**Six-axis welding robot arm for a floor track**

**Who and why**
- For integrators who fit out cells for large welded frames. They buy from us as a specialist robot maker and keep their own track and control cabinet.
- One arm should weld a long part and trim it, without a second machine.

**Targets**
- Carry 210 kg at the tool face, plus 50 kg of equipment on the forearm.
- Reach 2.7 m from the upright turning axis to the wrist centre.
- Cover the full circle about the base, with no dead angle.
- Turn at 100°/s or more on the three main axes and 150°/s or more on the three wrist axes.
- Return to a point, approached from the same side, within 0.1 mm at the tool face.
- If the base axis overruns at full speed and load, it must be stopped. Repair must not mean lifting the arm off.

**Fits**
- Track: profile rails of size 65 (DIN 645-1), 840 mm between centres.
- Carriage deck: at most 1.6 m along the track and 1.3 m across.
- Everything that rides on the track: at most 2.2 t.
- Tool face: ISO 9409-1, 125 mm pitch circle.
- Tools: an 8 kW air-sealed spindle and a 350 A welding torch. Spindle power and air must follow through the whole wrist range.
- Cabinet: six drives on a 650 V link. One plug for all motors, one for data.
- Fork-lift with 160 x 60 mm forks.

**Environment**
- Dusty hall with weld spatter, up to 50 °C, several shifts a day.
- Connections at the base sealed to IP65.

**Volume and cost**
- 1,500 a year.
- A premium product: time in service counts for more than price, but needless hand work does not sell.

**Our shop**
- We are machine builders.
- We have no gear grinder.

# The design

**Where the load bites**

The worst pose is the arm stretched level. The tool face is then 2.56 m from the shoulder axis A2, so the payload alone asks 210 x 9.81 x 2.56 = 5.3 kN m. With the arm's own estimated masses and the 50 kg on the forearm, A2 sees about 11 kN m. The elbow, A3, sees 210 x 9.81 x 1.415 = 2.9 kN m from the payload and about 3.8 with the wrist.

**Dividing up the reach**

A2 stands 350 mm in front of the turning axis A1, the link arm is 1,150 mm long and the forearm 1,200 mm. With A2 on A1's axis the arms would have to be 350 mm longer, which adds 0.7 kN m of payload moment. A2 stops 5° above level, so the true reach is 2,696 mm.

**Taking weight off the shoulder**

All three main axes use the same type of 30 N m servomotor. Through 265:1 at 80 % efficiency, A2 is rated at 6.4 kN m, which is too little for 11. I weigh a steel spring against a gas cylinder. The spring would have to reach 36 kN with little change over a 255 mm stroke, and at 700 MPa that needs about 80 kg of wire. An oil cylinder with two nitrogen accumulators is estimated at half that.

Its 63 mm piston on a 40 mm rod has 1,861 mm² of working area. At 196 bar it pulls 36.5 kN on a 204 mm lever, or about 7.5 kN m, and leaves A2 about 3.5. With the arm leaning fully back and reaching rearward, about 4.4 remain.

**Motors behind the elbow**

Motors in the wrist would be simpler to gear. But three of them weigh 35 kg, and moving them from behind the elbow to the wrist adds about 0.5 kN m at A2 and A3. Their cables would also have to cross A4, which turns ±350°. So the motors sit behind the elbow and drive three cardan shafts, spur pairs and three nested shafts. The wrist carries no motor wires.

| Axis | Ratio | Motor rpm at full speed | Rated torque |
|---|---|---|---|
| A1 | 255 | 5,230 | 6.1 kN m |
| A2 | 265 | 5,080 | 6.4 kN m |
| A3 | 251 | 4,680 | 6.0 kN m |
| A4 | 220 | 6,570 | 1.8 kN m |
| A5 | 239 | 6,850 | 1.9 kN m |
| A6 | 155 | 5,660 | 1.2 kN m |

The main motors run to 5,500 rpm and the wrist motors to 7,000. The payload at the tool face puts 0.44 kN m on A5. It tilts the A4 bearings with about 1.0 kN m, and they are good for 3.

**A full circle with a hard stop**

A fixed post with its buffer would end A1 at about ±168°. So the post slides 90 mm each way, and the column's lug pushes it to the end of its track at about 186°, just past the ±185° range.

An overrun at 123°/s carries an estimated 7.1 kJ. Rubber of this size cannot take that. The post therefore runs in two slotted links of annealed stainless 304, whose four straps of 6 x 12 mm stretch. At a mean of about 120 kN they need 60 mm, and 40 % stretch on 180 mm gives 72. The drive's peak of 15.3 kN m pushes with 54 kN at 285 mm, below the straps' first yield of 288 mm² x 210 MPa = 60 kN, so a slow push does no harm. If the drive still pushes in a crash, only 66 kN brake the arm, which takes 108 mm. After a crash the tower lid comes off and the links are changed. The column stays on.

**Castings, plate and bar**

Base, column, link arm, wrist neck and fork are sand cast in ductile iron. At 1,500 a year the patterns pay, and hollow curved bodies welded from plate would cost far more hand work. The forearm is sand cast in aluminium A356-T6, since iron of the same walls would weigh 2.6 times as much out where weight costs torque. Smaller alloy covers and the gear housing go into gravity dies. Cast bosses and pads have 2° of draft, and most machined faces 3 mm of stock.

The link arm's waist is a closed box about 250 mm wide with 16 mm walls. A2's peak of 16 kN m puts at most about 30 MPa into it. Stiffness sets its size.

The carriage deck is 40 mm steel plate. Brackets and the connector box are cut and bent sheet.

**Gears without a grinder**

The wrist's spur gears run at up to 17 m/s and would normally be ground. Ours are hobbed in 16MnCr5, case hardened and superfinished, with 0.1 mm thinned from each input tooth to take up what hardening moves. The spiral bevels are lapped in pairs and set by shims.

**What is bought**

Motors with brakes and resolvers, cycloidal reducers, bearings, seals, cardan shafts, accumulators, runner blocks, spindle and torch are bought. Planetary gearboxes would be cheaper, but the preloaded cycloidal units also carry the joints and have less play.

**Cables that twist, a hose that pays out**

The arm's cables rise loose through A1. Over 0.68 m they twist 185°, or 272° a metre, and the cable is made for 360. One motor socket and one data socket serve the arm, two more the spindle, and a board in the base box reads all six resolvers.

The spindle's conduit needs an estimated 2,080 mm when A4 and A6 both stand at an end. Its loop holds 1,650, and a sprung box on the forearm pays out 430.

**Building and servicing it**

The order is carriage, base with A1 reducer and column, tower lid, A1 motor, A2 drive, link arm and counterbalancer, which is charged once pinned, with the link arm upright. The forearm follows with its A3 drive, then the cardan shafts and wrist motors. The wrist is built and shimmed on a bench and goes on as one unit. The rod pin is drawn from outside, so the counterbalancer, once discharged, comes off with the link arm in place. A gauge cartridge at each axis finds zero again.

**Check against the brief**

- **Payload, 210 + 50 kg:** met at rest on estimated masses. A2 needs the charged counterbalancer for it. In motion it isn't shown: the motors' mean torque over a full-load cycle has to be worked out.
- **Reach, 2.7 m:** met to the decimal, at 2,696 mm.
- **Full circle:** met, ±185°.
- **Speed:** met. The slowest main axis does 112°/s, the slowest wrist axis 172°/s.
- **Repeatability, 0.1 mm:** to be tested. Play in A1's input gears (0.24 mm at 129 mm radius, over 52) is worth 0.10 mm at 2.9 m if the flanks change sides. A6's train has about 0.4 mrad, or 0.08 mm at 200 mm off its axis. If the test shows such changes, both trains must be paired for less play.
- **A1 overrun:** not met yet. The sums leave 12 mm of stretch with the drive cut, but none with it pushing. Before release it needs longer straps, or a cut-off that acts before they stretch, and then a crash test.
- **Rails and tool face:** met, at 840 mm between centres and a 125 mm pitch circle.
- **Deck:** met, 1,420 x 1,170 mm. The upright for the extraction hose stands beside it and reaches 1,005 mm out from the middle.
- **Riding mass:** not shown. The estimate is about 1.9 t with runner blocks and just under 2.2 t with the full load, too close to call. It must be weighed, and the deck plate lightened if it is over.
- **Spindle supply through the wrist range:** not met yet, and life to be tested. At the ends the conduit bends on about 75 mm, tighter than it likes. Before a robot with a spindle is released, the conduit needs a longer loop, and a longer box with more pay-out, so that it keeps to its maker's least radius. The bend inside the box, on about 125 mm, must be checked against that radius too. With the radius from the maker, the loop has to be laid out for A4 and A6 at each pair of ends. That gives the pay-out, and with it the box's length and its room beside the arm. The model still has the short loop and box.
- **Weld and trim:** both tools are mounted; the torch lead's way to the welding set must still be laid out.
- **Cabinet plugs:** met, one for all motors and one for data.
- **Forks:** met, with slots of 186 x 84 mm.
- **50 °C:** to be tested for motors and electronics. The gas is estimated to peak near 281 bar at 55 °C, and the burst disc opens at 350.
- **IP65:** to be tested.
- **Dust, spatter, several shifts:** open. Hoses and conduits need a guard against spatter, and the life of gears, bearings and cables a calculation.
- **Cost:** not costed.

Two more weak spots remain. The rubber buffers on A2 and A3 take only a slow overrun, so at speed the software limit and brake must act first. The same goes for A5: at full speed the payload alone brings 44 J, and to stop that within 4 mm a pad only 20 mm across would have to bear 11 kN. A4 and A6 have no end stops at all. All five axes therefore get a safety-rated limit in the cabinet's controller. It allows less speed the nearer the end, and beyond that speed cuts the drive while the brake can still stop the axis short. The cabinet is the buyer's, so our handbook gives the limit's figures and forbids running the arm without it. Whether his controller can do this is still to be asked. Before release it is to be tested at full speed and load, together with the resolver signals that it relies on. The unground gears will be louder and wear sooner than ground ones. If their life falls short, they must be ground outside.

design.py (build123d, millimetres) builds the pieces and their assembly, and ends with product, the parts list, where each made piece names the folder of its shop programs. Its other words: bodies: what moves as one, the first standing still; joins: how the copies of a body hold; joints: a tree, each at 0 in the pose drawn; loops: pins that close a linkage; couples: gears, screws, belts and cables; springs: their two ends; cables: drawn only; order: each copy with the way it comes from, and how far; show: about six seconds of the product at work; stands: false if it is held, hung or bolted down; mounted: what a wall, door or bench holds; yearly: how many are made in a year; spec: the ratings, loads, sizes and flows of such a product; drives: what moves each axis; tools: tool points with their payload; harnesses: wires and cables with their ends, holds and runs, cut to length; tolerances: datums, sizes and fits that matter, by piece. Part 1 of 7:

FILE: design.py
"""Six-axis industrial robot, 210 kg payload and 2.7 m reach, on its carriage plate, with hose packs, spindle and welding torch."""

from collections import namedtuple
from functools import cache
from math import acos, atan2, copysign, cos, degrees, hypot, log, pi, radians, sin, sqrt, tan

from build123d import *


Gear = namedtuple("Gear", "module teeth backlash addendum", defaults=[0.04, 1])
Motor = namedtuple("Motor", "side length spigot pcd screw flange notch shaft spline hand")
Reducer = namedtuple("Reducer", "flange_d flange_t spigot back pcd screw count carrier out_pcd out_count bore pin_r pins throw sun planet")
WristReducer = namedtuple("WristReducer", "carrier length case bore race rows tilt")

# ---------------------------------------------------------------- axes
SHOULDER_X, SHOULDER_Z = 350, 675
LINK_L, FOREARM_L, FOREARM_DROP, FLANGE_L = 1150, 1200, 41, 215
POSE = {"A1": 102, "A2": -65, "A3": 113, "A4": 25, "A5": -24, "A6": -8}
RANGE = {"A1": (-185, 185), "A2": (-140, -5), "A3": (-120, 155), "A4": (-350, 350), "A5": (-125, 125), "A6": (-350, 350)}
SPEED = {"A1": 123, "A2": 115, "A3": 112, "A4": 179, "A5": 172, "A6": 219}

# ---------------------------------------------------------------- shop practice
STOCK, DRAFT = 3, 2  # machining stock and draft of the castings
PRESS, SNUG, PLAY = 0.02, 0.01, 0.04  # on the diameter; a press of this size has a key, clip or shoulder too; snug in and on a small ball bearing
FORCE_FIT = 0.08  # where the fit alone holds
CORD, CORD_ROOM, CORD_GROOVE = 3, 2.3, 4.2  # O-rings of the gear units
EDGE_BREAK, SEAL_LEAD = (0.5, 45), (2.5, 30)  # length and angle of the lead-in of a plain seat, and of one that an O-ring enters
NEEDLE_SEAT = 21 - PRESS  # N6, for a drawn cup
PITCH = {3: 0.5, 4: 0.7, 5: 0.8, 6: 1, 8: 1.25, 10: 1.5, 12: 1.75, 16: 2, 20: 2.5, 24: 3}
CLEAR = {3: 3.4, 4: 4.5, 5: 5.5, 6: 6.6, 8: 9, 10: 11, 12: 13.5, 16: 17.5, 24: 26}
HEAD = {3: (5.5, 2.5), 5: (8.5, 4), 6: (10, 5), 8: (13, 6), 10: (16, 8), 12: (18, 10), 16: (24, 14)}  # ISO 4762: head, key
BEARINGS = {"6002": (15, 20.4, 32, 9), "6005": (25, 32, 47, 12), "6010": (50, 60, 80, 16), "61810": (50, 55, 65, 7), "61812": (60, 66.4, 78, 10),
            "6201": (12, 18.4, 32, 10), "5008": (40, 51, 68, 38)}  # bore, inner ring, outside, width
TOOLING_D = 7  # holes by which a casting is screwed to its fixture
TIP_CLEARANCE = 0.6  # of a spline socket, on the diameter
KEY_W, KEY_SEAT, KEY_WAY = 5, 3, 2.3  # DIN 6885 A; the thin walls of the hollow shafts take the same small key
KEY_L = {15: 16, 30: 12, 45: 12}  # by the shaft's diameter
CIRCLIP = {15: (14.3, 1, 20.5), 40: (37.5, 1.75, 48)}  # DIN 471: groove, thickness, outside
SHIM = 1  # DIN 988; each is picked from 0.5 to 1.5, to set the backlash of a pair of bevels or the preload of a pair of taper rollers
END_WASHER, END_GAP = (5.5, 20, 3), 1  # an M5 screw clamps it on what a shaft carries; the shaft ends this far short of it, whatever the shim
WASHERS = {8: (8.4, 16, 1.6), 10: (10.5, 20, 2)}  # ISO 7089
WAVE_WASHER, WAVE_ROOM = (31.6, 26.4, 0.4), 1.6
GAUGE_L, GAUGE_REACH, GAUGE_EAR_T, NOTCH_D = 26, 30, 22, 6  # at the zero of an axis, the feeler pin of a cartridge on one link drops into a notch in the next
GAUGE_GAP, BACK_FACER = 2, 80  # the pin passes a machined face by this gap; the side cutter that faces the back of a gauge ear

# ---------------------------------------------------------------- carriage and base
CARRIAGE_L, CARRIAGE_W, CARRIAGE_T, CARRIAGE_X, CARRIAGE_HOLE = 1220, 1170, 40, -95, 640
CARRIAGE_BOW, CARRIAGE_CORNER, CARRIAGE_BEVEL = 100, 60, 6
RAIL_L, RAIL_W, RAIL_H, RAIL_NOSE = 1170, 50, 80, 60
RUNNER, RUNNER_FLANGE, RUNNER_BODY_W, RUNNER_HOLES, TRACK_RAIL = (250, 170), 30, 126, (110, 142), (63, 43)  # for profile rails of size 65, DIN 645-1
RUNNER_BASE, TRACK_GAUGE = 860, 840
ADAPTER_D, ADAPTER_T, ADAPTER_BEVEL = 1100, 29.5, 2
FOOT, FOOT_FLAT, FOOT_T, PAD_T = 830, 440, 30, 10
ANCHORS = [(sx * x, sy * y) for x, y in ((345, 240), (240, 345)) for sx in (1, -1) for sy in (1, -1)]
FOOT_PINS, FOOT_PIN, FOOT_PIN_SEAT = [(293, 293), (-293, -293)], (20, 80), 25  # they stand in the carriage plate and pass through the adapter plate
CONE_R, CONE_TOP_R, CONE_Z, BASE_NECK_R, BASE_H, BASE_DECK, BASE_WALL = 355, 225, 232, 195, 260, 32, 12
WING_FOOT, WING_TOP, WING_Z = (400, 812), (215, 780), 212
FORK_SLOT, FORK_SLOT_Y, FORK_SLOT_Z = (186, 84), 285, 146
TOWER_X, TOWER_W, TOWER_H, TOWER_WALL, TOWER_DRAFT = -365, 360, 328, 38, 1
TRAIL_X, TRAIL_D, TRAIL_BODY, TRAIL_STUB, TRAIL_TRAVEL = -285, 25, 44, 11, 90
TRAIL_SLEEVE, TRACK_Z = (68, 65), BASE_H - STOCK
LID_T, LID_LIP = 20, (8, 5)  # the lip at its rear edge: thickness, overhang
LID_L = 148  # it fits the vise
LID_PIN, LID_PIN_SEAT, LID_PIN_S6 = (16, 40), 24, 0.035  # its shank is a press fit in the tower, to ISO 286, and the lid slides off its pilot
# The trailing stop runs in two crash links, one in the base and one under the lid. In an overrun it drives the near head of each out of its seat, while the far head
# stays on its shoulders, and the straps between them stretch. The links are then changed, with the sleeve; base and lid stay.
CRASH_T, CRASH_STRAP, CRASH_PLAY = 12, 6, 0.3  # thickness, width of a strap, play a side
CRASH_SHOULDER, CRASH_EAR, CRASH_ROOT_R, CRASH_EAR_R = 100, 36, 4, 11  # the seat's shoulders, from its middle: along, across; their radii
CRASH_SCREW, CRASH_HOOK, CRASH_BEDDING = (46, 140), 10, 1  # the near head's hook slips out from under its screw; the far one has room to bed in
LUG_R, LUG_T, LUG_NOSE, LUG_NECK, LUG_STOCK = 320, 25, 50, (262, 37), 2
DRAIN_R, DRAIN_Z = 118, 248
A1_GAUGE_ANGLE, A1_GAUGE_Z, POST_W = 155, 372, 16
BOX_DEPTH, BOX_WIDTH, BOX_HEIGHT, BOX_FLOOR, BOX_SLOPE, PANEL_T = 230, 380, 279, 35, 14, 5
PANEL_SIZE, PANEL_WINDOW, PANEL_CORNERS, PANEL_MIDDLE, GASKET_T, GASKET_ROOM = (268, 376), (212, 316), (8, 4), 146, 2, 1.6
ENTRY_Z, ENTRY_D, ENTRY_BORE, ENTRY_L = 70, 70, 46, 30  # the cable set's gland in the back wall

# ---------------------------------------------------------------- column
NECK_R, NECK_Z, CHAMBER_Z, DECK_Z, COLUMN_WALL = 240, 380, 432, 460, 12
COLUMN_RIGHT, SHOULDER_RING_R = -140, 206
COWL_AT, COWL_SLANT, MOUTH, MOUTH_TURN, LIP_R = (338, 220, 668), 13, (186, 160), 38, 10  # the oval mouth: its middle, its slant toward the front, half axes, their turn, the lip's radius
# side outline: x, z, and the angle on the cowl's lip to which that point flows
COLUMN_OUTLINE = [(570, 675, 0), (541, 785, 30), (460, 866, 60), (345, 895, 90), (215, 865, 119), (85, 790, 140), (-70, 725, 153), (-260, 698, 164), (-435, 694, 173),
                  (-503, 630, 182), (-452, 545, 191), (-300, 462, 202), (-120, 412, 216), (80, 392, 233), (250, 400, 257), (405, 458, 290), (527, 553, 325)]
COWL_ROWS, COWL_CROWN = [(0, 0, 0), (90, 0, 0.04), (175, 3, 0.3), (212, 10, 0.85)], 26  # y, slant, and how far the outline has flowed toward the crown round the lip
SWELL_X, SWELL = -62, [(150, 382), (278, 392), (278, 430), (165, 506)]  # the gear casing under the A1 motor: its axis; radius and height
COLUMN_WINDOW = [(-30, 622), (-140, 478), (-320, 565), (-300, 612)]
WELL_X, WELL_Y, TUBE_CLAMP_AT = (-385, 88), (-124, 124), (25, 750)
A2_SEAT_Y, A2_MOTOR_Y = -150, -46
TAIL_X, TAIL_Z, TAIL_Y, TAIL_R = -440, 630, -176, 56
TAIL_SPIGOT, TAIL_FLANGE, TAIL_PCD = (60, 48), (106, 13), 86
A2_STOP_R, A2_STOP_Y, A2_STOPS, A2_LUG = 226, -176, (0, -151), -58  # buffer faces and the link arm's lug, degrees above forward
A2_FIN_Y, A2_FIN_OUT_Y, A2_FIN = -135, -199, [(-30, -0.7), (24, -0.7), (20, 30), (-52, 112), (-70, 100)]  # a buffer's fin: its sides; its corners, out from the buffer and behind it
A2_GAUGE_R, A2_LUG_Y, A3_GAUGE_R, A3_LUG_Y = 238, -162, 212, -184  # the notches are in the ends of the link arm's stop lugs
A2_LUG_R, A2_LUG_SIZE, A3_LUG_SIZE = 230, (56, 42), (40, 44)

# ---------------------------------------------------------------- link arm
LINK_INNER, LINK_PARTING, LINK_OUTER, LINK_TAPER, LINK_FACET, LINK_WALL = -262, -360, -432, 1.4, 42, 16
LINK_WAIST = [(199, 90), (172, 290), (147, 450), (131, 600), (126, 750), (131, 900), (146, 1030)]  # half width, height above A2
SHOULDER_END_R, ELBOW_END_R, SHOULDER_HUB_R, ELBOW_HUB_R, LINK_FLOOR = 190, 165, 162, 128, -280
ROD_PIN_R, ROD_PIN_ANGLE, EAR_R = 215, 175, 57
LINK_SCOOP = [(-215, -70), (-140, -5), (-70, 62), (25, 92), (120, 70), (172, 10), (165, -76)]
SCOOP_LIP, ELBOW_HOLE_R, PILOT = (200, -96), 120, 6

# ---------------------------------------------------------------- forearm
ARM_REAR, ARM_FRONT, ARM_WALL, ARM_PAD_Z = -192, 755, 12, 173
# x, half width, underside, top, fullness of the section
ARM_ROWS = [(ARM_REAR - STOCK, 146, -207, 150, 5), (-100, 137, -205, 157, 4.5), (0, 128, -198, 160, 4), (95, 124, -190, 149, 3.6), (190, 121, -181, 127, 3.2), (285, 118, -171, 105, 2.8),
            (380, 115, -162, 90, 2.4), (475, 114, -157, 80, 2.2), (570, 115, -156, 75, 2), (665, 118, -159, 77, 2), (ARM_FRONT + STOCK, 120, -161, 79, 2)]
KEEL_ROWS = [(95, 112, -184, -30, 3), (190, 119, -178, -26, 2.7), (285, 117, -169, -28, 2.5), (380, 108, -160, -42, 2.3), (475, 83, -155, -76, 2.1), (570, 30, -152, -118, 2)]  # the swell along the lower flanks
ARM_PADS, ARM_PAD = (-163, 208), (46, 130)
A3_SEAT_Y, A3_MOTOR_Y = -175, 144
A3_STOP_R, A3_STOP_Y, A3_STOPS = 200, -220, (50, -17)
BUFFER_D, BUFFER_H = 40, 30

# ---------------------------------------------------------------- motors and reducers, insides
MAIN_SPLINE, WRIST_SPLINE = Gear(1.5, 20, 0.04, 0.6), Gear(1.25, 16, 0.03)
MAIN_SOCKET, WRIST_SOCKET = (spline._replace(backlash=0) for spline in (MAIN_SPLINE, WRIST_SPLINE))
MAIN_MOTOR = Motor(190, 290, 180, 215, 12, 16, 32, 36, MAIN_SPLINE, 1)
WRIST_MOTOR = Motor(125, 235, 110, 145, 8, 12, 23, 45, WRIST_SPLINE, -1)
MAIN_TORQUE, WRIST_TORQUE, MAIN_RPM, WRIST_RPM, OVERLOAD, EFFICIENCY = 30, 10, 5500, 7000, 2.5, 0.8
MAIN_AMPS, WRIST_AMPS, DUTY = 23, 11, 0.6  # at those torques, 1.3 and 0.9 Nm/A; and the rms of a full-load work cycle as a share of that
MOTOR_RING, DECK_RING, RIM_RING = 84, 250, 197
O_RINGS = {"Motor": (MOTOR_RING, CORD), "Deck": (DECK_RING, CORD), "Rim": (RIM_RING, 2), "Gland": (60, 2), "Barrel": (66, 2), "Rod": (24, 2),  # bore, cord
           "A1 case": (395, CORD), "A2 case": (325, CORD), "A3 case": (265, CORD), "A5 case": (175, CORD), "A6 case": (155, CORD)}
SHAFT_SEALS = {"Tube": (90, 110, 12), "A3 input": (30, 47, 7), "Pinion": (25, 40, 7), "Inner shaft": (15, 21, 3), "Hollow shaft": (32, 50, 7),  # shaft, seat, width
               "Sleeve": (32, 72, 8), "Cross shaft": (20, 35, 7), "Trunnion": (60, 72, 6)}
SOCKET_RISE, SOCKET_MOUTH, SOCKETS = 12, 22, {"power": (85, 28), "resolver": (35, 22)}  # from the motor's end, diameter
REDUCER_L, RING_PIN_D, PLANETS, LOBED_DISCS, BALL_ROWS, BALL_D, OUTPUT_SEAL = 130, 8, (2, 14), (40, 80), (28, 92), 18, (106, 116)
CASE_RING_Z = -5
WRIST_THROW, WRIST_POST_D, WRIST_SEAL = 0.5, 15, (6, 5)
A1_REDUCER = Reducer(480, 78, 400, 10, 444, 16, 18, 336, 290, 12, 112, 178, 60, 2, Gear(2, 60, 0.3), Gear(2, 51, 0.3))
A2_REDUCER = Reducer(395, 30, 330, 65, 365, 12, 20, 270, 230, 16, 20, 145, 60, 1.6, Gear(2, 15, 0.3), Gear(2, 66, 0.3))
A3_REDUCER = Reducer(325, 25, 270, 65, 298, 12, 16, 216, 180, 12, 16, 116, 52, 1.5, Gear(1.5, 15, 0.3), Gear(1.5, 72, 0.3))
A4_REDUCER = WristReducer(140, 66, (4, (170, 43), (200, 23), (130 - PLAY, 4)), 50, (132, 158, 13), (9, 36), 3)
A5_REDUCER = WristReducer(160, 66, (4, (180 - PLAY, 36), (236, 12), (176, 8)), 40, (150, 172, 11), (13, 42), 3)
A6_REDUCER = WristReducer(130, 46, (5, (166, 14), (206, 15), (160 - PLAY, 13)), 32, (120, 146, 11), (10, 33), 2)
WRIST_RATIO = {"A4": 139, "A5": 151, "A6": 98}
A1_PINION, A1_WHEEL, A1_WHEEL_Z, A1_WHEEL_T, A1_WHEEL_PCD = Gear(2.5, 21, 0.12), Gear(2.5, 103, 0.12), 400, 25, 132
A1_MOTOR_X = -A1_WHEEL.module * (A1_PINION.teeth + A1_WHEEL.teeth) / 2
A1_PINION_HUB, A1_PINION_L, A1_WHEEL_BORE, CABLE_TUBE_D, CABLE_WAY_D = 28, 56, 110, 90, 82

# ---------------------------------------------------------------- wrist, gears and shafts
WRIST_MOTORS = {"A4": (0, 82), "A5": (-66, -82), "A6": (66, -82)}  # y and z from the A4 axis
# The spur gears run at up to 17 m/s and want their flanks ground. Without a gear grinder they are superfinished, with a backlash that takes up what the quench moves
INPUT_PINION, INPUT_WHEEL, SIDE_GEAR = Gear(2, 24, 0.1), Gear(2, 38, 0.1), Gear(1.5, 35, 0.07)
LARGE_BEVEL, SMALL_BEVEL, BEVEL_FACE, SPIRAL = Gear(3, 24, 0.14, 0.85), Gear(3, 16, 0.14, 0.85), 10, 35  # spiral mitre gears, lapped as pairs of a right and a left hand
FLANK_RELIEF = 0.15, 0, 0.1  # at the tip, the middle and the foot of their teeth
LARGE_BACK, SMALL_BACK = 64, 44  # mounting distances from the apex
HUB_NEEDLES, DEEP_NEEDLES_Z = (30, 37, 12), 72  # the inner shaft's bevel runs in the large bevel's toe, and its shaft in the hollow shaft, this far from the apex
TAPER_D, TAPER_W, CONE_W, CUP_L, COLLAR_D = 42, 14.25, 13, 11, 20  # taper rollers 30302, back to back on each cross shaft
CAP_D, CAP_T, CAP_PCD, REAR_BEARING_X = 56, 4, 46, 760
INPUT_CENTRES = INPUT_WHEEL.module * (INPUT_PINION.teeth + INPUT_WHEEL.teeth) / 2
PINION_AT = {axis: (y * INPUT_CENTRES / hypot(y, z), z * INPUT_CENTRES / hypot(y, z)) for axis, (y, z) in WRIST_MOTORS.items()}
WHEEL_X, WHEEL_T = {"A6": 777, "A5": 798, "A4": 819}, 16
GEAR_FLOOR_X, GEAR_SEAM_X, A4_SEAT_X, WRIST_FRONT_X, NECK_X = 774, 838, 878, 915, 948
WRIST_R, WRIST_SPIGOT, WRIST_PCD, WRIST_SCREWS = 120, 190, 216, 16
PINION_END_X, SPLINE_L, SPLINE_RUN_OUT, HUB_PILOT = 708, 22, 10, (25, 5)
HUB_D, HUB_L, JOINT_Z, YOKE_D, TRUNNION_D, DRIVE_TUBE = 34, 44, 62, 44, 12, (40, 1.5)  # the tubes whirl at 10200 rpm and run at 6900
GUIDE_BUSH_D, GUIDE_BUSH_L, GUIDE_PLATE_T, GUIDE_EAR_D, WRIST_SPIGOT_L = 66, 16, 10, 10, 8
NECK_ROWS = [(-234, 64, 62), (-190, 58, 56), (-145, 56, 51), (-100, 56, 48), (-50, 56, 48), (0, 56, 48)]  # x from A5, half width, half thickness
NECK_FLANGE_R, NECK_FLANGE_T, NECK_PCD, NECK_BORE, HEAD_R, HEAD_Y, HEAD_DISC_R = 97, 21, 158, 80, 50, 62, 84
NECK_SPARE_X, NECK_SPARE_Z = -195, 57.5
FORK_GAP, CHEEK_R, CHEEK_Y, SIDE_FLOOR_Y, SIDE_Y, FORK_FRONT, A6_HOUSING_R = 65, 118, 102, -81, -108, 157, 103
SIDE_PITCH = SIDE_GEAR.module * SIDE_GEAR.teeth
OVAL = [(-108, 0), (-90, 50), (-50, 78), (-10, 87), (45, 75), (95, 62), (132, 50), (146, 22)]
OVAL_SCREWS = [(x, s * z) for x, z in ((-83, 38), (-16, 68), (58, 56), (127, 36)) for s in (1, -1)]
OVAL_T, DOME_H, CARTRIDGE_D, BEVEL_ROOM = 12, 46, 60, 56
A5_PAD_X, A5_PAD_Z, A5_PAD = -165, 47.5, (20, 8)  # the fork meets these buffers just past each end of its range
A5_PCD, A5_CARRIER_PCD, A6_PCD, A6_CARRIER_PCD, A6_DOWEL_PCD = 200, 136, 184, 104, 76
A4_GAUGE_X, A5_GAUGE_X, A5_GAUGE_Y, A6_GAUGE_ANGLE = 901, -130, 90, -112.5
FLANGE_D, FLANGE_T, FLANGE_SPIGOT, FLANGE_RECESS, FLANGE_PCD = 194, 24, 160, 80, 125  # ISO 9409-1-125

# ---------------------------------------------------------------- counterbalancer
# Filled to 140 bar with the link arm upright, over 1.8 l of nitrogen, it pulls 26 kN. With the arm down, 0.47 l of oil raise that to 196 bar at rest,
# which take 7.5 of the 11 kN m off A2, and in a fast move to 243 bar (281 at 55 C). A burst disc opens at the accumulators' 350 bar.
BALANCER_Y, BALANCER_BORE, BARREL_D, ROD_D, ROD_L = -236, 63, 75, 40, 400
BARREL_PITCH, BARREL_IN, BARREL_NOSE, RING_NUT = 2, 15, (70, 13), (88, 10)  # the barrel is screwed into eye and block, and locked by a ring nut at each
TAIL_EYE_D, TAIL_EYE_W, TAIL_FLAT = 140, 90, 56
# Each eye swings on a sealed, greased roller bearing, good for 118 kN at rest. The outer ring is pressed in, the inner slides onto its pin
ROD_PIN_D, _, EYE_SEAT, EYE_BEARING_W = BEARINGS["5008"]
EYE_SHOULDER, EYE_WASHER, TAIL_FLOAT = 62, (50, 2.5), 1
BLOCK_X, BLOCK_SIZE, ACCUMULATOR_Z, GALLERY_X = 335, (50, 96, 252), 103, 370
ACCUMULATOR_D, ACCUMULATOR_L, ROD_THREAD, ROD_STUD, ROD_RELIEF = 126, 190, 24, 30, (19.5, 6)
ROD_EYE_R, ROD_EYE_W, ROD_EYE_L, PISTON_L, ROD_BUSH_L = 46, 40, 85, 44, 20
ROD_SPIGOT, PISTON_STUD, ROD_FLATS, PISTON_GAP = (28, 15), 28, (36, 18), 0.15
CUP_W, BACK_UP_T, THIN_CORD_ROOM, THIN_CORD_GROOVE = 7, 1.5, 1.6, 2.7  # a back-up ring closes the gap on the side away from the oil
SCARF = 0.3  # the slanted cut of a back-up ring, drawn square
BONDED_SEALS, BONDED_T = {8: (8.7, 14, 1), 12: (12.7, 18, 1.5), 18: (18.7, 26, 1.5)}, 1.5

# ---------------------------------------------------------------- hose packs and tool
HOSE_D, CONDUIT_D, LINES_D, CLAMP_W, CLAMP_WALL, CLAMP_FOOT, CLAMP_STUD = 70, 66, 38, 30, 9, 16, 10
HOSE_BOX_AT, HOSE_BOX_TILT = (-300, 497, 52), 4.5
BOX_BEND_R, BOX_LEG_W, BOX_LONG, BOX_SHORT, BOX_SLOT_X, BOX_H, BOX_WALL, BOX_COLLAR, BOX_FOOT = 125, 116, 690, 225, 175, 52, 3.5, 36, 9
BOX_BAND_X, BOX_PIP = 330, (20, -20)
STRAP_W, STRAP_T, STRAP_R = 60, 10, 12
RETRACTOR_X, RETRACTOR_Z, RETRACTOR_W, RETRACTOR_T = (-420, 290), 345, 130, 6
SPRING_D, SPRING_WIRE, SEAT_D, SEAT_L, BUSH_D, BUSH_RIM, BUSH_OUT = 88, 5.5, 92, 24, 82, 4, 24
RETRACTOR_PAY_OUT, BOX_PAY_OUT, PROTECTOR_D, PROTECTOR_W = 280, 430, 88, 40
GRIP_D, GRIP_BORE, GRIP_T, GRIP_SLIT, SEAT_SPIGOT = 82, 61, 3, 5, 46
SPOOL_D, SPOOL_L, SPINDLE_PLATE, SPINDLE_W = 170, 100, (200, 190, 20), 130
SPINDLE_CLOCK = -15  # on the flange, so that the hose pack lies straight with A4 and A6 at 0
SPINDLE_TOP, END_PLATE_X, SPINDLE_HEAD_X, SPINDLE_FRONT, SPINDLE_NOSE, SPINDLE_HEAD_H = -275, (-226, -204), -108, 98, 140, 180
STRAP_BEND, TORCH_OUT, TORCH_D = -28, 120, 16
STRAP_SIDE, TORCH_L, TORCH_BEND, HANDLE_L = 40, 185, 35, 130
JUNCTION_SIZE = (150, 84, 110)
UPRIGHT_AT, UPRIGHT_H, UPRIGHT_W, UPRIGHT_WALL, UPRIGHT_CORNER, UPRIGHT_CAP = (200, -980), 945, 50, 4, 6, (4, 14)  # square tube EN 10210
UPRIGHT_FLANGE, UPRIGHT_HOLES, CLAMP_PAD = (150, 76, 10), (110, 44), (80, 35, 12)
UPRIGHT_CLAMPS, CLAMP_PAD_X = (853, 130), 22
BOARD_SIZE, BOARD_T, BOARD_HOLES = (160, 130), 1.6, [(x, y) for x in (-74, 0, 74) for y in (-59, 59)]
BOARD_PLUGS = [(x, 58) for x in (42, 26, 10, -10, -26, -42, 58)]


# ================================================================ features that many pieces share
UP = (Align.CENTER, Align.CENTER, Align.MIN)
DOWN = (Align.CENTER, Align.CENTER, Align.MAX)
WAYS = {"+X": (1, 0, 0), "-X": (-1, 0, 0), "+Y": (0, 1, 0), "-Y": (0, -1, 0), "+Z": (0, 0, 1), "-Z": (0, 0, -1)}
MIDDLE = ((0, 0),)
Cut = namedtuple("Cut", "kind face spots size depth inner pitch lead", defaults=[0, 0, EDGE_BREAK])
Round = namedtuple("Round", "outside inside grooves recesses", defaults=[(), (), ()])


def on(way, x=0, y=0, z=0):
    """The face through a point that looks that way."""
    return Plane((x, y, z), x_dir=(0, 1, 0) if "X" in way else (1, 0, 0), z_dir=WAYS[way])


def polar(r, angle, x=0, y=0):
    return x + r * cos(radians(angle)), y + r * sin(radians(angle))


def ring(pcd, count, start=None):
    """A bolt circle; it straddles the x axis unless a start angle is given."""
    return [polar(pcd / 2, (180 / count if start is None else start) + 360 * k / count) for k in range(count)]


def grid(dx, dy, x=0, y=0):
    return [(x + sx * dx / 2, y + sy * dy / 2) for sx in (-1, 1) for sy in (-1, 1)]


def about(spots, centre):
    return [(x - centre[0], y - centre[1]) for x, y in spots]


def faced(face, size, opening=0, spots=MIDDLE, stock=STOCK):
    """A flat seat, round or (length, width), from which the stock is milled."""
    return Cut("face", face.offset(stock + 1), spots, size, stock + 1, opening)


def bored(face, d, depth, rough=0, spots=MIDDLE):
    """An H7 seat with a lead-in; rough is the hole that is there before."""
    return Cut("bore", face, spots, d, depth, rough)


def sealed(face, d, depth, rough=0):
    """An H7 seat whose long lead-in squeezes the O-ring of a spigot."""
    return Cut("bore", face, MIDDLE, d, depth, rough, lead=SEAL_LEAD)


def pocketed(face, d, depth, rough=0, spots=MIDDLE):
    return Cut("pocket", face, spots, d, depth, rough)


def slotted(face, width, depth, a, b):
    return Cut("slot", face, (a, b), width, depth)


def drilled(face, d, depth, spots=MIDDLE, pilot=0):
    return Cut("drill", face, spots, d, depth, pilot)


def reamed(face, d, depth, spots=MIDDLE):
    return Cut("ream", face, spots, d, depth)


def tapped(face, thread, depth, spots=MIDDLE):
    return Cut("tap", face, spots, thread, depth, pitch=PITCH[thread])


def oil_port(face, wall, spots=MIDDLE):
    """Drilled through the wall and tapped M10 x 1, for a taper plug to DIN 906."""
    return Cut("tap", face, spots, 10, 12, wall, 1)


def pressure_port(face, thread, core=0, spots=MIDDLE):
    """ISO 9974-1, pitch 1.5, for a stud with a bonded seal."""
    return Cut("tap", face, spots, thread, 13, core, 1.5)


def gauge_port(face, wall):
    """Tapped M8 for a gauge cartridge, and drilled through for its feeler pin."""
    return Cut("tap", face, MIDDLE, 8, 11, wall + 1, PITCH[8])


def notched(face):
    """A 90 degree cone for the feeler pin of a gauge cartridge"""
    return Cut("notch", face, MIDDLE, 2, NOTCH_D / 2, lead=(NOTCH_D / 2 - 1, 45))


def core_depth(cut):
    return max(cut.inner, cut.depth + 2 * cut.pitch)


def machine(cuts):
    """Takes the seats and holes out of the part that is being built."""
    tools = []
    for cut in cuts.values():
        with BuildPart() as tool:
            if cut.kind == "slot":
                with BuildSketch():
                    SlotCenterPoint((Vector(cut.spots[0]) + Vector(cut.spots[1])) / 2, cut.spots[1], cut.size)
                extrude(amount=-cut.depth)
            elif isinstance(cut.size, tuple):
                Box(*cut.size, cut.depth, align=DOWN)
                if cut.kind == "face":
                    fillet(tool.edges().filter_by(Axis.Z), 10)
            else:
                Cylinder(cut.size / 2, cut.depth, align=DOWN)
            if cut.kind == "tap":
                Cylinder((cut.size - cut.pitch) / 2, core_depth(cut), align=DOWN)
            if cut.kind == "tap" and cut.inner:
                with Locations((0, 0, -cut.inner)):
                    Cone(0, (cut.size - cut.pitch) / 2, 0.18 * (cut.size - cut.pitch), align=DOWN)
            if cut.kind == "drill" and cut.inner:
                with Locations((0, 0, -cut.depth)):
                    Cone(cut.inner / 2, cut.size / 2, 0.3 * (cut.size - cut.inner), align=DOWN)
            if cut.kind == "ream":
                Cylinder(cut.size / 2 - 0.1, cut.depth + 1, align=DOWN)
            if cut.kind in ("bore", "notch"):
                length, slope = cut.lead[0], tan(radians(cut.lead[1]))
                Cone(cut.size / 2 - 0.5 * slope, cut.size / 2 + length * slope, length + 0.5, align=DOWN)
        tools += [cut.face.location * Pos(*spot) * tool.part for spot in (MIDDLE if cut.kind == "slot" else cut.spots)]
    add(tools, mode=Mode.SUBTRACT)


def threads(cuts):
    return [{"male": False, "d": c.size, "pitch": c.pitch, "from": list(c.face.from_local_coords((*spot, 0))), "to": list(c.face.from_local_coords((*spot, -c.depth)))}
            for c in cuts.values() if c.kind == "tap" for spot in c.spots]


def stud(d, length, z=0, pitch=None):
    return [{"male": True, "d": d, "pitch": pitch or PITCH[d], "from": [0, 0, z], "to": [0, 0, z - length]}]


def stepped(z, *steps, edge=0.5, way=1):
    """The outline (radius, z) of a shaft from z upward, by (diameter, length), with its edges chamfered; way -1 gives a bore."""
    points = []
    for k, (d, length) in enumerate(steps):
        before, after = (min(edge, way * (d - steps[n][0]) / 2) if 0 <= n < len(steps) else edge for n in (k - 1, k + 1))
        points += [(d / 2 - way * before, z), (d / 2, z + before)] if before > 0 else [(d / 2, z)]
        z += length
        points += [(d / 2, z - after), (d / 2 - way * after, z)] if after > 0 else [(d / 2, z)]
    return tuple(dict.fromkeys((round(r, 4), round(h, 4)) for r, h in points))


def hollow(z, *steps):
    return stepped(z, *steps, way=-1)


def turn(shape, mode=Mode.ADD):
    """Revolves a round piece about z; a groove, or a recess in the bore, is (bottom diameter, from, to)."""
    inside = shape.inside or ((0, shape.outside[0][1]), (0, shape.outside[-1][1]))
    with BuildSketch(Plane.XZ) as half:
        Polygon(*shape.outside, *inside[::-1], align=None)
        for d, start, end in shape.grooves:
            with Locations((d / 2, start)):
                Rectangle(d, end - start, align=Align.MIN, mode=Mode.SUBTRACT)
        for d, start, end in shape.recesses:
            with Locations((0, start)):
                Rectangle(d / 2, end - start, align=Align.MIN, mode=Mode.SUBTRACT)
    revolve(half.sketch, Axis.Z, mode=mode)


def disc(d, start, end, bore=0, spots=MIDDLE, face=Plane.XY, mode=Mode.ADD):
    """A round boss or ring between two heights over a face."""
    with BuildSketch(face.offset(start)) as section:
        with Locations(*spots):
            Circle(d / 2)
            if bore:
                Circle(bore / 2, mode=Mode.SUBTRACT)
    extrude(section.sketch, end - start, mode=mode)


def boss(face, r, height, mode=Mode.ADD):
    """A cast boss that has radius r at the face and grows by the draft behind it."""
    with Locations(face.location):
        Cone(r + height * tan(radians(DRAFT)), r, height, align=DOWN, mode=mode)


def pad(face, size, height, corner=8, turned=0, mode=Mode.ADD):
    """A cast pad that has this size at the face and grows by the draft behind it."""
    grow = height * tan(radians(DRAFT))
    with BuildPart() as block:
        with BuildSketch(Plane.XY.offset(-height)):
            RectangleRounded(size[0] + 2 * grow, size[1] + 2 * grow, corner + grow, rotation=turned)
        extrude(amount=height, taper=DRAFT)
    with Locations(face.location):
        add(block.part, mode=mode)


def spans(points, face):
    """The control points of a smooth closed line through points on a face, four to a span."""
    corners = [face.from_local_coords((*p, 0)) for p in points]
    count, handles = len(corners), [Vector()] * len(corners)
    for _ in range(20):
        handles = [(corners[(k + 1) % count] - corners[k - 1] - handles[(k + 1) % count] - handles[k - 1]) / 4 for k in range(count)]
    return [[corners[k - 1], corners[k - 1] + handles[k - 1], corners[k] - handles[k], corners[k]] for k in range(count)]


def curve(points, face):
    return Face(Wire([Edge.make_bezier(*span) for span in spans(points, face)]))


def flowing(outlines):
    """A loft from the first outline (points, face) to the last, drawn toward those between."""
    sides = [Face.make_bezier_surface(list(strip)) for strip in zip(*(spans(*outline) for outline in outlines))]
    return Solid(Shell([*sides, curve(*outlines[0]), curve(*outlines[-1])]))


def sewn(halves, y):
    """One solid from two halves that meet at the parting."""
    return Solid(Shell([face for half in halves for face in half.faces() if face.geom_type != GeomType.PLANE or abs(face.center().Y - y) > 0.01]))


def inset(points, by):
    """The points of an anticlockwise outline, moved inward."""
    corners = [Vector(*p) for p in points]
    ways = [((b - a).normalized() + (c - b).normalized()).normalized() for a, b, c in zip(corners[-1:] + corners, corners, corners[1:] + corners)]
    return [(p.X - by * w.Y, p.Y + by * w.X) for p, w in zip(corners, ways)]


def tip_d(gear):
    return gear.module * (gear.teeth + 2 * gear.addendum)


def half_tooth(gear, pitch_r, r):
    """Half the angle that a 20 degree involute tooth takes at radius r."""
    def involute(radius):
        angle = acos(min(1, pitch_r * cos(radians(20)) / radius))
        return tan(angle) - angle
    return (pi * gear.module / 2 - gear.backlash) / (2 * pitch_r) + involute(pitch_r) - involute(r)


@cache
def toothed(gear, tip):
    """The section of a spur gear, with a tooth on +x."""
    pitch_r = gear.module * gear.teeth / 2
    root = pitch_r - 1.25 * gear.module
    foot = max(root, pitch_r * cos(radians(20)))
    radii = [foot + (tip / 2 - foot) * t for t in (0, 0.45, 1)]
    edges, step = [], 2 * pi / gear.teeth
    for k in range(gear.teeth):
        def at(r, side, tooth=k):
            return Vector(polar(r, degrees(tooth * step + side * half_tooth(gear, pitch_r, r))))
        edges += [Edge.make_three_point_arc(*(at(r, side) for r in radii)) for side in (-1, 1)]
        edges += [Edge.make_line(at(root, side), at(foot, side)) for side in (-1, 1) if root < foot]
        edges += [Edge.make_three_point_arc(*(at(tip / 2, side) for side in (-1, 0, 1))), Edge.make_line(at(root, 1), at(root, -1, k + 1))]
    return Face(Wire(edges))


def cut_teeth(gear, start, end):
    with BuildSketch(Plane.XY.offset(start)) as gaps:
        Circle(tip_d(gear) / 2 + 1)
        add(toothed(gear, tip_d(gear) + 0.2), mode=Mode.SUBTRACT)
    extrude(gaps.sketch, end - start, dir=(0, 0, 1), mode=Mode.SUBTRACT)


def cut_spline_socket(gear, start, end):
    extrude(Pos(0, 0, start) * toothed(gear, tip_d(gear) + TIP_CLEARANCE), end - start, dir=(0, 0, 1), mode=Mode.SUBTRACT)


def cut_keyway(bore):
    Box(bore / 2 + KEY_WAY, KEY_W, 400, align=(Align.MIN, Align.CENTER, Align.CENTER), mode=Mode.SUBTRACT)


def keyseats(d, *heights):
    run = (KEY_L[d] - KEY_W) / 2
    return {f"keyseat {k}": slotted(on("+X", d / 2 + 0.5, 0, z), KEY_W, KEY_SEAT + 0.5, (0, -run), (0, run)) for k, z in enumerate(heights, 1)}


def end_thread(way, z):
    return {f"end thread {way}": tapped(on(way, z=z), 5, 10)}


def cord_groove(d, z):
    """The groove for an O-ring round a spigot, with its middle at z."""
    return d - 2 * CORD_ROOM, z - CORD_GROOVE / 2, z + CORD_GROOVE / 2


def clip_groove(d, z):
    """The groove for a circlip that stands on z."""
    return CIRCLIP[d][0], z - 0.05, z + CIRCLIP[d][1] + 0.05


Strip = namedtuple("Strip", "line thickness width radius")


def fold(strip):
    """Bent sheet: the middle line of its section lies in xz, its width along y."""
    with BuildSketch(Plane.XZ) as section:
        with BuildLine():
            FilletPolyline(*strip.line, radius=strip.radius + strip.thickness / 2)
        trace(line_width=strip.thickness)
    extrude(section.sketch, strip.width / 2, both=True)


def leg(strip, k, side=1, along=0):
    """The face of a strip's leg; x runs along it from the leg's first corner."""
    a, b = (Vector(x, 0, z) for x, z in strip.line[k:k + 2])
    return Plane(a + (b - a).normalized() * along, x_dir=b - a, z_dir=(b - a).cross(Vector(0, side, 0))).offset(strip.thickness / 2)


# ================================================================ base
TOWER_FACE = on("-X", TOWER_X, 0, BOX_FLOOR).rotated((0, TOWER_DRAFT, 0))
BOX_MOUNTS = [(s * y, z) for y, z in ((160, -24), (105, 24 - BOX_HEIGHT)) for s in (-1, 1)]
EARTH_AT, EARTH_COLLAR, EARTH_STUD = (160, -130), 6, 18
TOWER_SCREWS = [(TOWER_X + TOWER_WALL / 2 + 3, y) for y in (-140, -50, 50, 140)]
TOWER_PINS = [(TOWER_SCREWS[0][0], y) for y in (-95, 95)]
CRASH_SCREWS = [(TRAIL_X + CRASH_SCREW[0], s * CRASH_SCREW[1]) for s in (1, -1)]
CRASH_SLOT, CRASH_ROOM = TRAIL_D + 2 * CRASH_PLAY, (TOWER_X + LID_L + 2 - TRAIL_X, TOWER_W / 2 + CRASH_EAR_R + 1)
FOOT_TOOLING = [(388, 0), *grid(790, 400)]
BASE_CUTS = {
    "foot pads": faced(on("-Z"), (215, 215), spots=grid(620, 620)),
    "anchor holes": pocketed(on("-Z"), CLEAR[24], FOOT_T + 1, spots=ANCHORS),
    "pin holes": reamed(on("-Z"), FOOT_PIN[0], FOOT_T + 1, [(x, -y) for x, y in FOOT_PINS]),
    "bolt seat": faced(on("-Z", z=BASE_H - BASE_DECK), 330, 80),
    "reducer face": faced(on("+Z", z=BASE_H + PILOT), 2 * BASE_NECK_R + 8, 80),
    "reducer seat": bored(on("+Z", z=BASE_H + PILOT), A1_REDUCER.carrier, PILOT, 80),
    "O-ring seat": pocketed(on("+Z", z=BASE_H), DECK_RING + 2 * CORD, CORD_ROOM, 80),
    "tube seat": bored(on("+Z", z=BASE_H - CORD_ROOM), CABLE_TUBE_D, BASE_DECK - 1, 80),
    "carrier holes": drilled(on("+Z", z=BASE_H), CLEAR[16], BASE_DECK + 1, ring(A1_REDUCER.out_pcd, A1_REDUCER.out_count)),
    "anchor seats": pocketed(on("+Z", z=FOOT_T), 48, 2, CLEAR[24], ANCHORS),
    "tower top": faced(on("+Z", TOWER_X + TOWER_WALL / 2, 0, TOWER_H), (TOWER_WALL + 16, TOWER_W + 10)),
    "lid threads": tapped(on("+Z", z=TOWER_H), 10, 23, TOWER_SCREWS),
    "stop face": faced(on("+Z", -261, 0, TRACK_Z), (120, TOWER_W + 24)),
}
BASE_LINK_SEAT = on("+Z", TRAIL_X, 0, TRACK_Z)
BASE_TOOLING = {"tooling holes": drilled(on("+Z", z=FOOT_T), TOOLING_D, FOOT_T + 5, FOOT_TOOLING)}
BASE_HOLES = {
    "lid pin holes": reamed(on("+Z", z=TOWER_H), LID_PIN[0], LID_PIN_SEAT, TOWER_PINS),
    "link threads": tapped(on("+Z", z=TRACK_Z - CRASH_T), 6, 10, CRASH_SCREWS),
    "box threads": tapped(TOWER_FACE, 8, 18, BOX_MOUNTS),
    "earth thread": tapped(TOWER_FACE, 8, 18, [EARTH_AT]),
    "drain well": drilled(on("+Z", DRAIN_R, 0, BASE_H - CORD_ROOM), 8, BASE_H - CORD_ROOM - DRAIN_Z),
    "drain hole": oil_port(on("+X", BASE_NECK_R + 1.5, 0, DRAIN_Z), BASE_NECK_R - DRAIN_R + 6),
}


@cache
def base_skin():
    a, b = FOOT / 2, FOOT_FLAT / 2
    with BuildPart() as skin:
        with BuildSketch(Plane.XY.offset(FOOT_T - 5)):
            RectangleRounded(*WING_FOOT, 30)
        with BuildSketch(Plane.XY.offset(WING_Z)):
            RectangleRounded(*WING_TOP, 30)
        loft(ruled=True)
        fillet(skin.edges().group_by(Axis.Z)[-1], 16)
        with BuildSketch(Plane.XZ) as cone:
            Polygon((0, FOOT_T - 5), (CONE_R, FOOT_T - 5), (CONE_TOP_R, CONE_Z), (BASE_NECK_R + 2, CONE_Z + 4), (BASE_NECK_R, BASE_H + PILOT + STOCK), (0, BASE_H + PILOT + STOCK), align=None)
            fillet(cone.vertices().filter_by_position(Axis.Y, CONE_Z, CONE_Z + 5), 12)
        revolve(axis=Axis.Z)
        with BuildSketch(Plane.XY.offset(PAD_T)) as foot:
            Rectangle(FOOT, FOOT)
            chamfer(foot.vertices(), a - b)
            fillet(foot.vertices(), 60)
        extrude(amount=FOOT_T - PAD_T, taper=DRAFT)
        with BuildSketch(Plane.XY.offset(PAD_T)) as pads:
            with PolarLocations(0, 4):
                Polygon((b - 12, b - 12), (a - 8, b - 12), (a - 8, b - 2), (b - 2, a - 8), (b - 12, a - 8), align=None)
        extrude(amount=-PAD_T - STOCK, taper=DRAFT)
        pad(on("+Z", TOWER_X + 70, 0, BASE_H), (180, TOWER_W), BASE_H - FOOT_T + 5, 14)
        pad(on("+Z", TOWER_X + TOWER_WALL / 2 - 8, 0, TOWER_H + STOCK), (TOWER_WALL + 16, TOWER_W - 10), TOWER_H - BASE_H + 10)
        with BuildSketch(Plane.XZ):
            edge = [(TOWER_X + (z - BOX_FLOOR) * tan(radians(TOWER_DRAFT)), z) for z in (FOOT_T, TOWER_H + 10)]
            Polygon(*edge, *((TOWER_X - 60, z) for _, z in edge[::-1]), align=None)
        extrude(amount=TOWER_W, both=True, mode=Mode.SUBTRACT)
    return skin.part


@cache
def base_room():
    roof = BASE_H - BASE_DECK - STOCK
    with BuildPart() as room:
        with BuildSketch(Plane.XY.offset(FOOT_T)):
            RectangleRounded(WING_FOOT[0] - 2.7 * BASE_WALL, WING_FOOT[1] - 2 * BASE_WALL, 20)
        with BuildSketch(Plane.XY.offset(WING_Z - BASE_WALL - 2)):
            RectangleRounded(WING_TOP[0] - BASE_WALL, WING_TOP[1] - 2 * BASE_WALL, 20)
        loft(ruled=True)
        with Locations((0, 0, FOOT_T)):
            Cone(CONE_R - 1.5 * BASE_WALL, CONE_TOP_R - 1.5 * BASE_WALL, roof - FOOT_T, align=UP)
        with BuildSketch(on("-X", TOWER_X - 10, 0, (FOOT_T + roof + 10) / 2)):  # cable way to the connector box
            RectangleRounded(TOWER_W - 76, roof + 10 - FOOT_T, 20)
        extrude(amount=-160)
        with BuildSketch(Plane.XY.offset(-10)):
            Circle(CONE_R - 70)
            with Locations((TOWER_X + 160, 0)):
                Rectangle(FOOT, FOOT, align=(Align.MAX, Align.CENTER), mode=Mode.SUBTRACT)
        extrude(amount=FOOT_T + 15)
        with BuildSketch(Plane.YZ):  # fork-lift slots
            with Locations((FORK_SLOT_Y, FORK_SLOT_Z), (-FORK_SLOT_Y, FORK_SLOT_Z)):
                RectangleRounded(*FORK_SLOT, 16)
        extrude(amount=270, both=True)
        disc(CABLE_TUBE_D - 2 * STOCK, roof - 5, BASE_H + 20)
    return room.part


def link_seat():
    """The seat of a crash link: a groove for the straps, and at each end a room for the head, open to the side."""
    x, (inner, end) = CRASH_SLOT / 2 + CRASH_STRAP + CRASH_PLAY, CRASH_ROOM
    half = [(x, CRASH_SHOULDER), (inner, CRASH_SHOULDER), (inner, end), (-CRASH_EAR, end), (-CRASH_EAR, CRASH_SHOULDER), (-x, CRASH_SHOULDER)]
    with BuildSketch() as seat:
        Polygon(*half, *((u, -v) for u, v in half[::-1]), align=None)
        fillet([corner for corner in seat.vertices() if abs(corner.X) > x + 1], CRASH_EAR_R)
        fillet([corner for corner in seat.vertices() if abs(corner.X) < x + 1], CRASH_ROOT_R)
    return seat.sketch


def make_base():
    with BuildPart() as base:
        add(base_skin())
        add(base_room(), mode=Mode.SUBTRACT)
        extrude(BASE_LINK_SEAT * link_seat(), -CRASH_T, mode=Mode.SUBTRACT)
        machine(BASE_TOOLING | BASE_CUTS | BASE_HOLES)
    return base.part


# ================================================================ column
def shoulder(way, y):
    return on(way, SHOULDER_X, y, SHOULDER_Z)


def buffer_seat(centre, r, y, angle, way):
    """The face that carries a buffer whose tip lies at this angle about a pitch axis; way 1 looks toward larger angles."""
    x, z = polar(r, angle, *centre)
    return Plane((x, y, z), x_dir=(0, 1, 0), z_dir=(-way * sin(radians(angle)), 0, way * cos(radians(angle)))).offset(-BUFFER_H)


def buffer_fin(seat):
    """The cast fin behind a buffer; it runs out into the ring round the A2 reducer."""
    start = Vector(seat.origin.X - SHOULDER_X, seat.origin.Z - SHOULDER_Z)
    back = -Vector(seat.z_dir.X, seat.z_dir.Z)
    out = (start - back * BUFFER_H).normalized()
    with BuildPart() as fin:
        with BuildSketch(shoulder("-Y", A2_FIN_Y)) as side:
            Polygon(*(start + out * r + back * t for r, t in A2_FIN), align=None)
            fillet(side.vertices(), 8)
        extrude(amount=A2_FIN_Y - A2_FIN_OUT_Y, taper=DRAFT / 2)
        boss(shoulder("+Y", A2_SEAT_Y), A2_REDUCER.flange_d / 2 + 4, 60, Mode.SUBTRACT)
    add(fin.part)


def gauge_ear(seat, angle):
    """The cast ear for a gauge cartridge; it stands out of a reducer's ring at this angle."""
    x, z = polar(-20, angle, seat.origin.X, seat.origin.Z)
    pad(on("-Y", x, seat.origin.Y - GAUGE_EAR_T, z), (66, 26), GAUGE_EAR_T + STOCK, 12, angle)


def gauge_seat(seat, angle):
    """The back of a gauge ear, faced in one set-up with the reducer's seat by a side cutter that passes the ear's tip."""
    middle = polar(BACK_FACER / 2 - 10, -angle)
    return slotted(seat.offset(STOCK + 1), BACK_FACER, STOCK + 1, *(polar(50, side - angle, *middle) for side in (90, -90)))


A2_BUFFERS = [buffer_seat((SHOULDER_X, SHOULDER_Z), A2_STOP_R, A2_STOP_Y, angle, way) for angle, way in zip(A2_STOPS, (-1, 1))]
A2_FLOOR_Y = A2_SEAT_Y + A2_REDUCER.back + 5
COLUMN_EYES = [(365, 925), (-345, 462)]  # lifting and tooling eyes

COWL = on("-Y", *COWL_AT).rotated((0, 0, -COWL_SLANT))
COLUMN_CLAMPS = [Plane((WELL_X[1], *TUBE_CLAMP_AT), x_dir=(0, 0.8, 1), z_dir=(-1, 0, 0)),
                 Plane((-330, 166, 640), x_dir=(-0.8, 0, -0.6), z_dir=(0, 1, 0)), Plane((-440, 0, 520), x_dir=(0, -1, 0), z_dir=(0, 0, -1)), on("-Y", 10, -296, 420)]
TAIL_PAD = on("-X", -510, 0, TAIL_Z)
COLUMN_CUTS = {
    "ring face": faced(on("-Z", z=NECK_Z), 2 * NECK_R + 10, 380),
    "A1 reducer seat": sealed(on("-Z", z=NECK_Z), A1_REDUCER.spigot, A1_REDUCER.back + 2, A1_REDUCER.spigot - 2 * STOCK),
    "ring threads": tapped(on("-Z", z=NECK_Z), 16, 30, ring(A1_REDUCER.pcd, A1_REDUCER.count)),
    "A1 motor face": faced(on("+Z", -96, 0, DECK_Z), (316, 196)),
    "A1 motor seat": bored(on("+Z", A1_MOTOR_X, 0, DECK_Z), MAIN_MOTOR.spigot, 5),
    "A1 O-ring seat": pocketed(on("+Z", A1_MOTOR_X, 0, DECK_Z - 5), MOTOR_RING + 2 * CORD, CORD_ROOM - 1),
    "pinion way": pocketed(on("+Z", A1_MOTOR_X, 0, DECK_Z - 5), 64, DECK_Z - CHAMBER_Z - 4),
    "seal seat": bored(on("+Z", z=DECK_Z), 110, 13, 94),
    "A1 motor threads": tapped(on("+Z", A1_MOTOR_X, 0, DECK_Z), 12, 22, ring(MAIN_MOTOR.pcd, 4)),
    "A2 reducer face": faced(shoulder("-Y", A2_SEAT_Y), A2_REDUCER.flange_d + 5, 310),
    "A2 reducer seat": sealed(shoulder("-Y", A2_SEAT_Y), A2_REDUCER.spigot, 22, A2_REDUCER.spigot - 2 * STOCK),
    "A2 reducer threads": tapped(shoulder("-Y", A2_SEAT_Y), 12, 24, ring(A2_REDUCER.pcd, A2_REDUCER.count)),
    "tail face": faced(on("-Y", TAIL_X, TAIL_Y, TAIL_Z), 2 * TAIL_R + 6),
    "tail pin seat": bored(on("-Y", TAIL_X, TAIL_Y, TAIL_Z), TAIL_SPIGOT[0], TAIL_SPIGOT[1] + 2),
    "tail pin threads": tapped(on("-Y", TAIL_X, TAIL_Y, TAIL_Z), 8, 22, ring(TAIL_PCD, 8)),
    "A2 motor face": faced(shoulder("+Y", A2_MOTOR_Y), 270, 68),
    "A2 motor seat": bored(shoulder("+Y", A2_MOTOR_Y), MAIN_MOTOR.spigot, 5, 70),
    "A2 O-ring seat": pocketed(shoulder("+Y", A2_MOTOR_Y - 5), MOTOR_RING + 2 * CORD, CORD_ROOM - 1, 70),
    "A2 motor threads": tapped(shoulder("+Y", A2_MOTOR_Y), 12, 26, ring(MAIN_MOTOR.pcd, 4)),
}
A2_GAUGE_AT = polar(A2_GAUGE_R, A2_LUG)
COLUMN_GAUGE = on("+Y", SHOULDER_X + A2_GAUGE_AT[0], A2_LUG_Y + GAUGE_GAP + GAUGE_REACH, SHOULDER_Z + A2_GAUGE_AT[1])
COLUMN_EAR = {"gauge seat": gauge_seat(COLUMN_GAUGE, A2_LUG)}
COLUMN_TOOLING = {"eyes": drilled(on("-Y", y=-26), TOOLING_D, 28, COLUMN_EYES),
                  "fin hole": drilled(shoulder("-Y", A2_FIN_OUT_Y), TOOLING_D, A2_FIN_Y - A2_FIN_OUT_Y + 2, [(A2_STOP_R + 10, BUFFER_H + 29)]),
                  "oil holes": oil_port(on("+Z", z=DECK_Z + STOCK), DECK_Z - CHAMBER_Z + 6, [(x, y) for x in (-140, 40) for y in (-108, 108)])}  # A1 is filled here, and drains through the base's neck
COLUMN_VENT = on("+Y", 66, 250, 580).rotated((-10, 0, 9))
COLUMN_HOLES = {
    "vent": drilled(COLUMN_VENT, 12, COLUMN_WALL + 8),
    **{f"buffer thread {k}": tapped(face.offset(2), 8, 26) for k, face in enumerate(A2_BUFFERS)},
    **{f"clamp thread {k}": tapped(face, 10, 14) for k, face in enumerate(COLUMN_CLAMPS)},
    "gauge thread": gauge_port(COLUMN_GAUGE, GAUGE_EAR_T),
    "A2 oil holes": oil_port(shoulder("+Y", A2_MOTOR_Y), A2_MOTOR_Y - A2_FLOOR_Y + 2, ring(244, 2, 65)),
    "hose arm threads": tapped(TAIL_PAD, 10, 27, [(-12, 0), (12, 0)]),
}


def mouth(more):
    """The outline of the cowl's mouth, larger by so much."""
    turned = [Vector((MOUTH[0] + more) * cos(radians(angle - MOUTH_TURN)), (MOUTH[1] + more) * sin(radians(angle - MOUTH_TURN))).rotate(Axis.Z, MOUTH_TURN) for *_, angle in COLUMN_OUTLINE]
    return [(p.X, p.Y) for p in turned]


def column_shell(wall):
    """The boat-shaped body, whose left side swells into the motor's egg-shaped cowl; with a wall, the room inside it."""
    side = inset([p[:2] for p in COLUMN_OUTLINE], wall)
    crown = mouth(COWL_CROWN - wall)
    with BuildPart() as right:
        loft([curve(side, on("-Y")), curve(inset(side, 6), on("-Y", y=COLUMN_RIGHT + wall))], ruled=True)
        fillet(right.faces().sort_by(Axis.Y)[0].edges(), 20 - wall)
    rows = [([(x + (u - x) * flow, z + (w - z) * flow) for (x, z), (u, w) in zip(about(side, COWL_AT[::2]), crown)], on("-Y", COWL_AT[0], y - wall * (y > 0), COWL_AT[2]).rotated((0, 0, -slant)))
            for y, slant, flow in COWL_ROWS]
    left = flowing([*rows, (mouth(LIP_R + 4 - wall / 2), COWL.offset(1.3 * wall))])
    return sewn([right.part, left], 0)


def swell(wall):
    """The lens-shaped casing round the A1 pinion, flat on the right, where the accumulator passes; with a wall, the pocket under it."""
    rim, shoulder_z = SWELL[2]
    profile = [(rim - wall, NECK_Z - 8), (rim - wall, shoulder_z - wall / 2), (SWELL[3][0] - 2 * wall, SWELL[3][1])] if wall else SWELL
    with BuildPart() as lens:
        with BuildSketch(on("-Y", SWELL_X)) as half:
            Polygon((0, profile[0][1]), *profile, (0, profile[-1][1]), align=None)
            fillet(half.vertices().group_by(Axis.X)[-1].filter_by_position(Axis.Y, NECK_Z, DECK_Z), 18 - wall)
        revolve(axis=Axis((SWELL_X, 0, 0), (0, 0, 1)))
        split(bisect_by=on("+Y", y=COLUMN_RIGHT + 30 + wall))
        split(bisect_by=on("-Y", y=rim - 6 - wall))  # the casting rests on this flat while its right side is milled
        if wall:
            split(bisect_by=on("-X", 2 * SWELL_X))
    return lens.part


@cache
def column_skin():
    with BuildPart() as skin:
        add(column_shell(0))
        with BuildSketch(Plane.XZ) as neck:
            Polygon((0, NECK_Z - STOCK), (NECK_R, NECK_Z - STOCK), (NECK_R, NECK_Z + 48), (NECK_R - 110, NECK_Z + 125), (0, NECK_Z + 125), align=None)
            fillet(neck.vertices().group_by(Axis.X)[-1].sort_by(Axis.Y)[-1], 25)
        revolve(axis=Axis.Z)
        add(swell(0))
        with Locations((A1_MOTOR_X, 0, 0)):  # the collar round the motor's flange
            add(round_piece(Round(((120, NECK_Z + 30), (152, NECK_Z + 50), (152, DECK_Z + 24), (100, DECK_Z + 50)))))
        boss(shoulder("-Y", A2_SEAT_Y - STOCK), SHOULDER_RING_R + 18, -A2_SEAT_Y + STOCK)
        boss(on("-Y", TAIL_X, TAIL_Y - STOCK, TAIL_Z), TAIL_R, STOCK - TAIL_Y)
        for seat in A2_BUFFERS:
            buffer_fin(seat)
        for x, z in COLUMN_EYES:
            pad(on("-Y", x, -26, z + copysign(16, SHOULDER_Z - z)), (56, 84), 26, 26)
        for face, height in zip(COLUMN_CLAMPS[1:], (50, 45, 110)):
            boss(face, 22, height)
        gauge_ear(COLUMN_GAUGE, A2_LUG)
        boss(TAIL_PAD, 26, 24)
    return skin.part
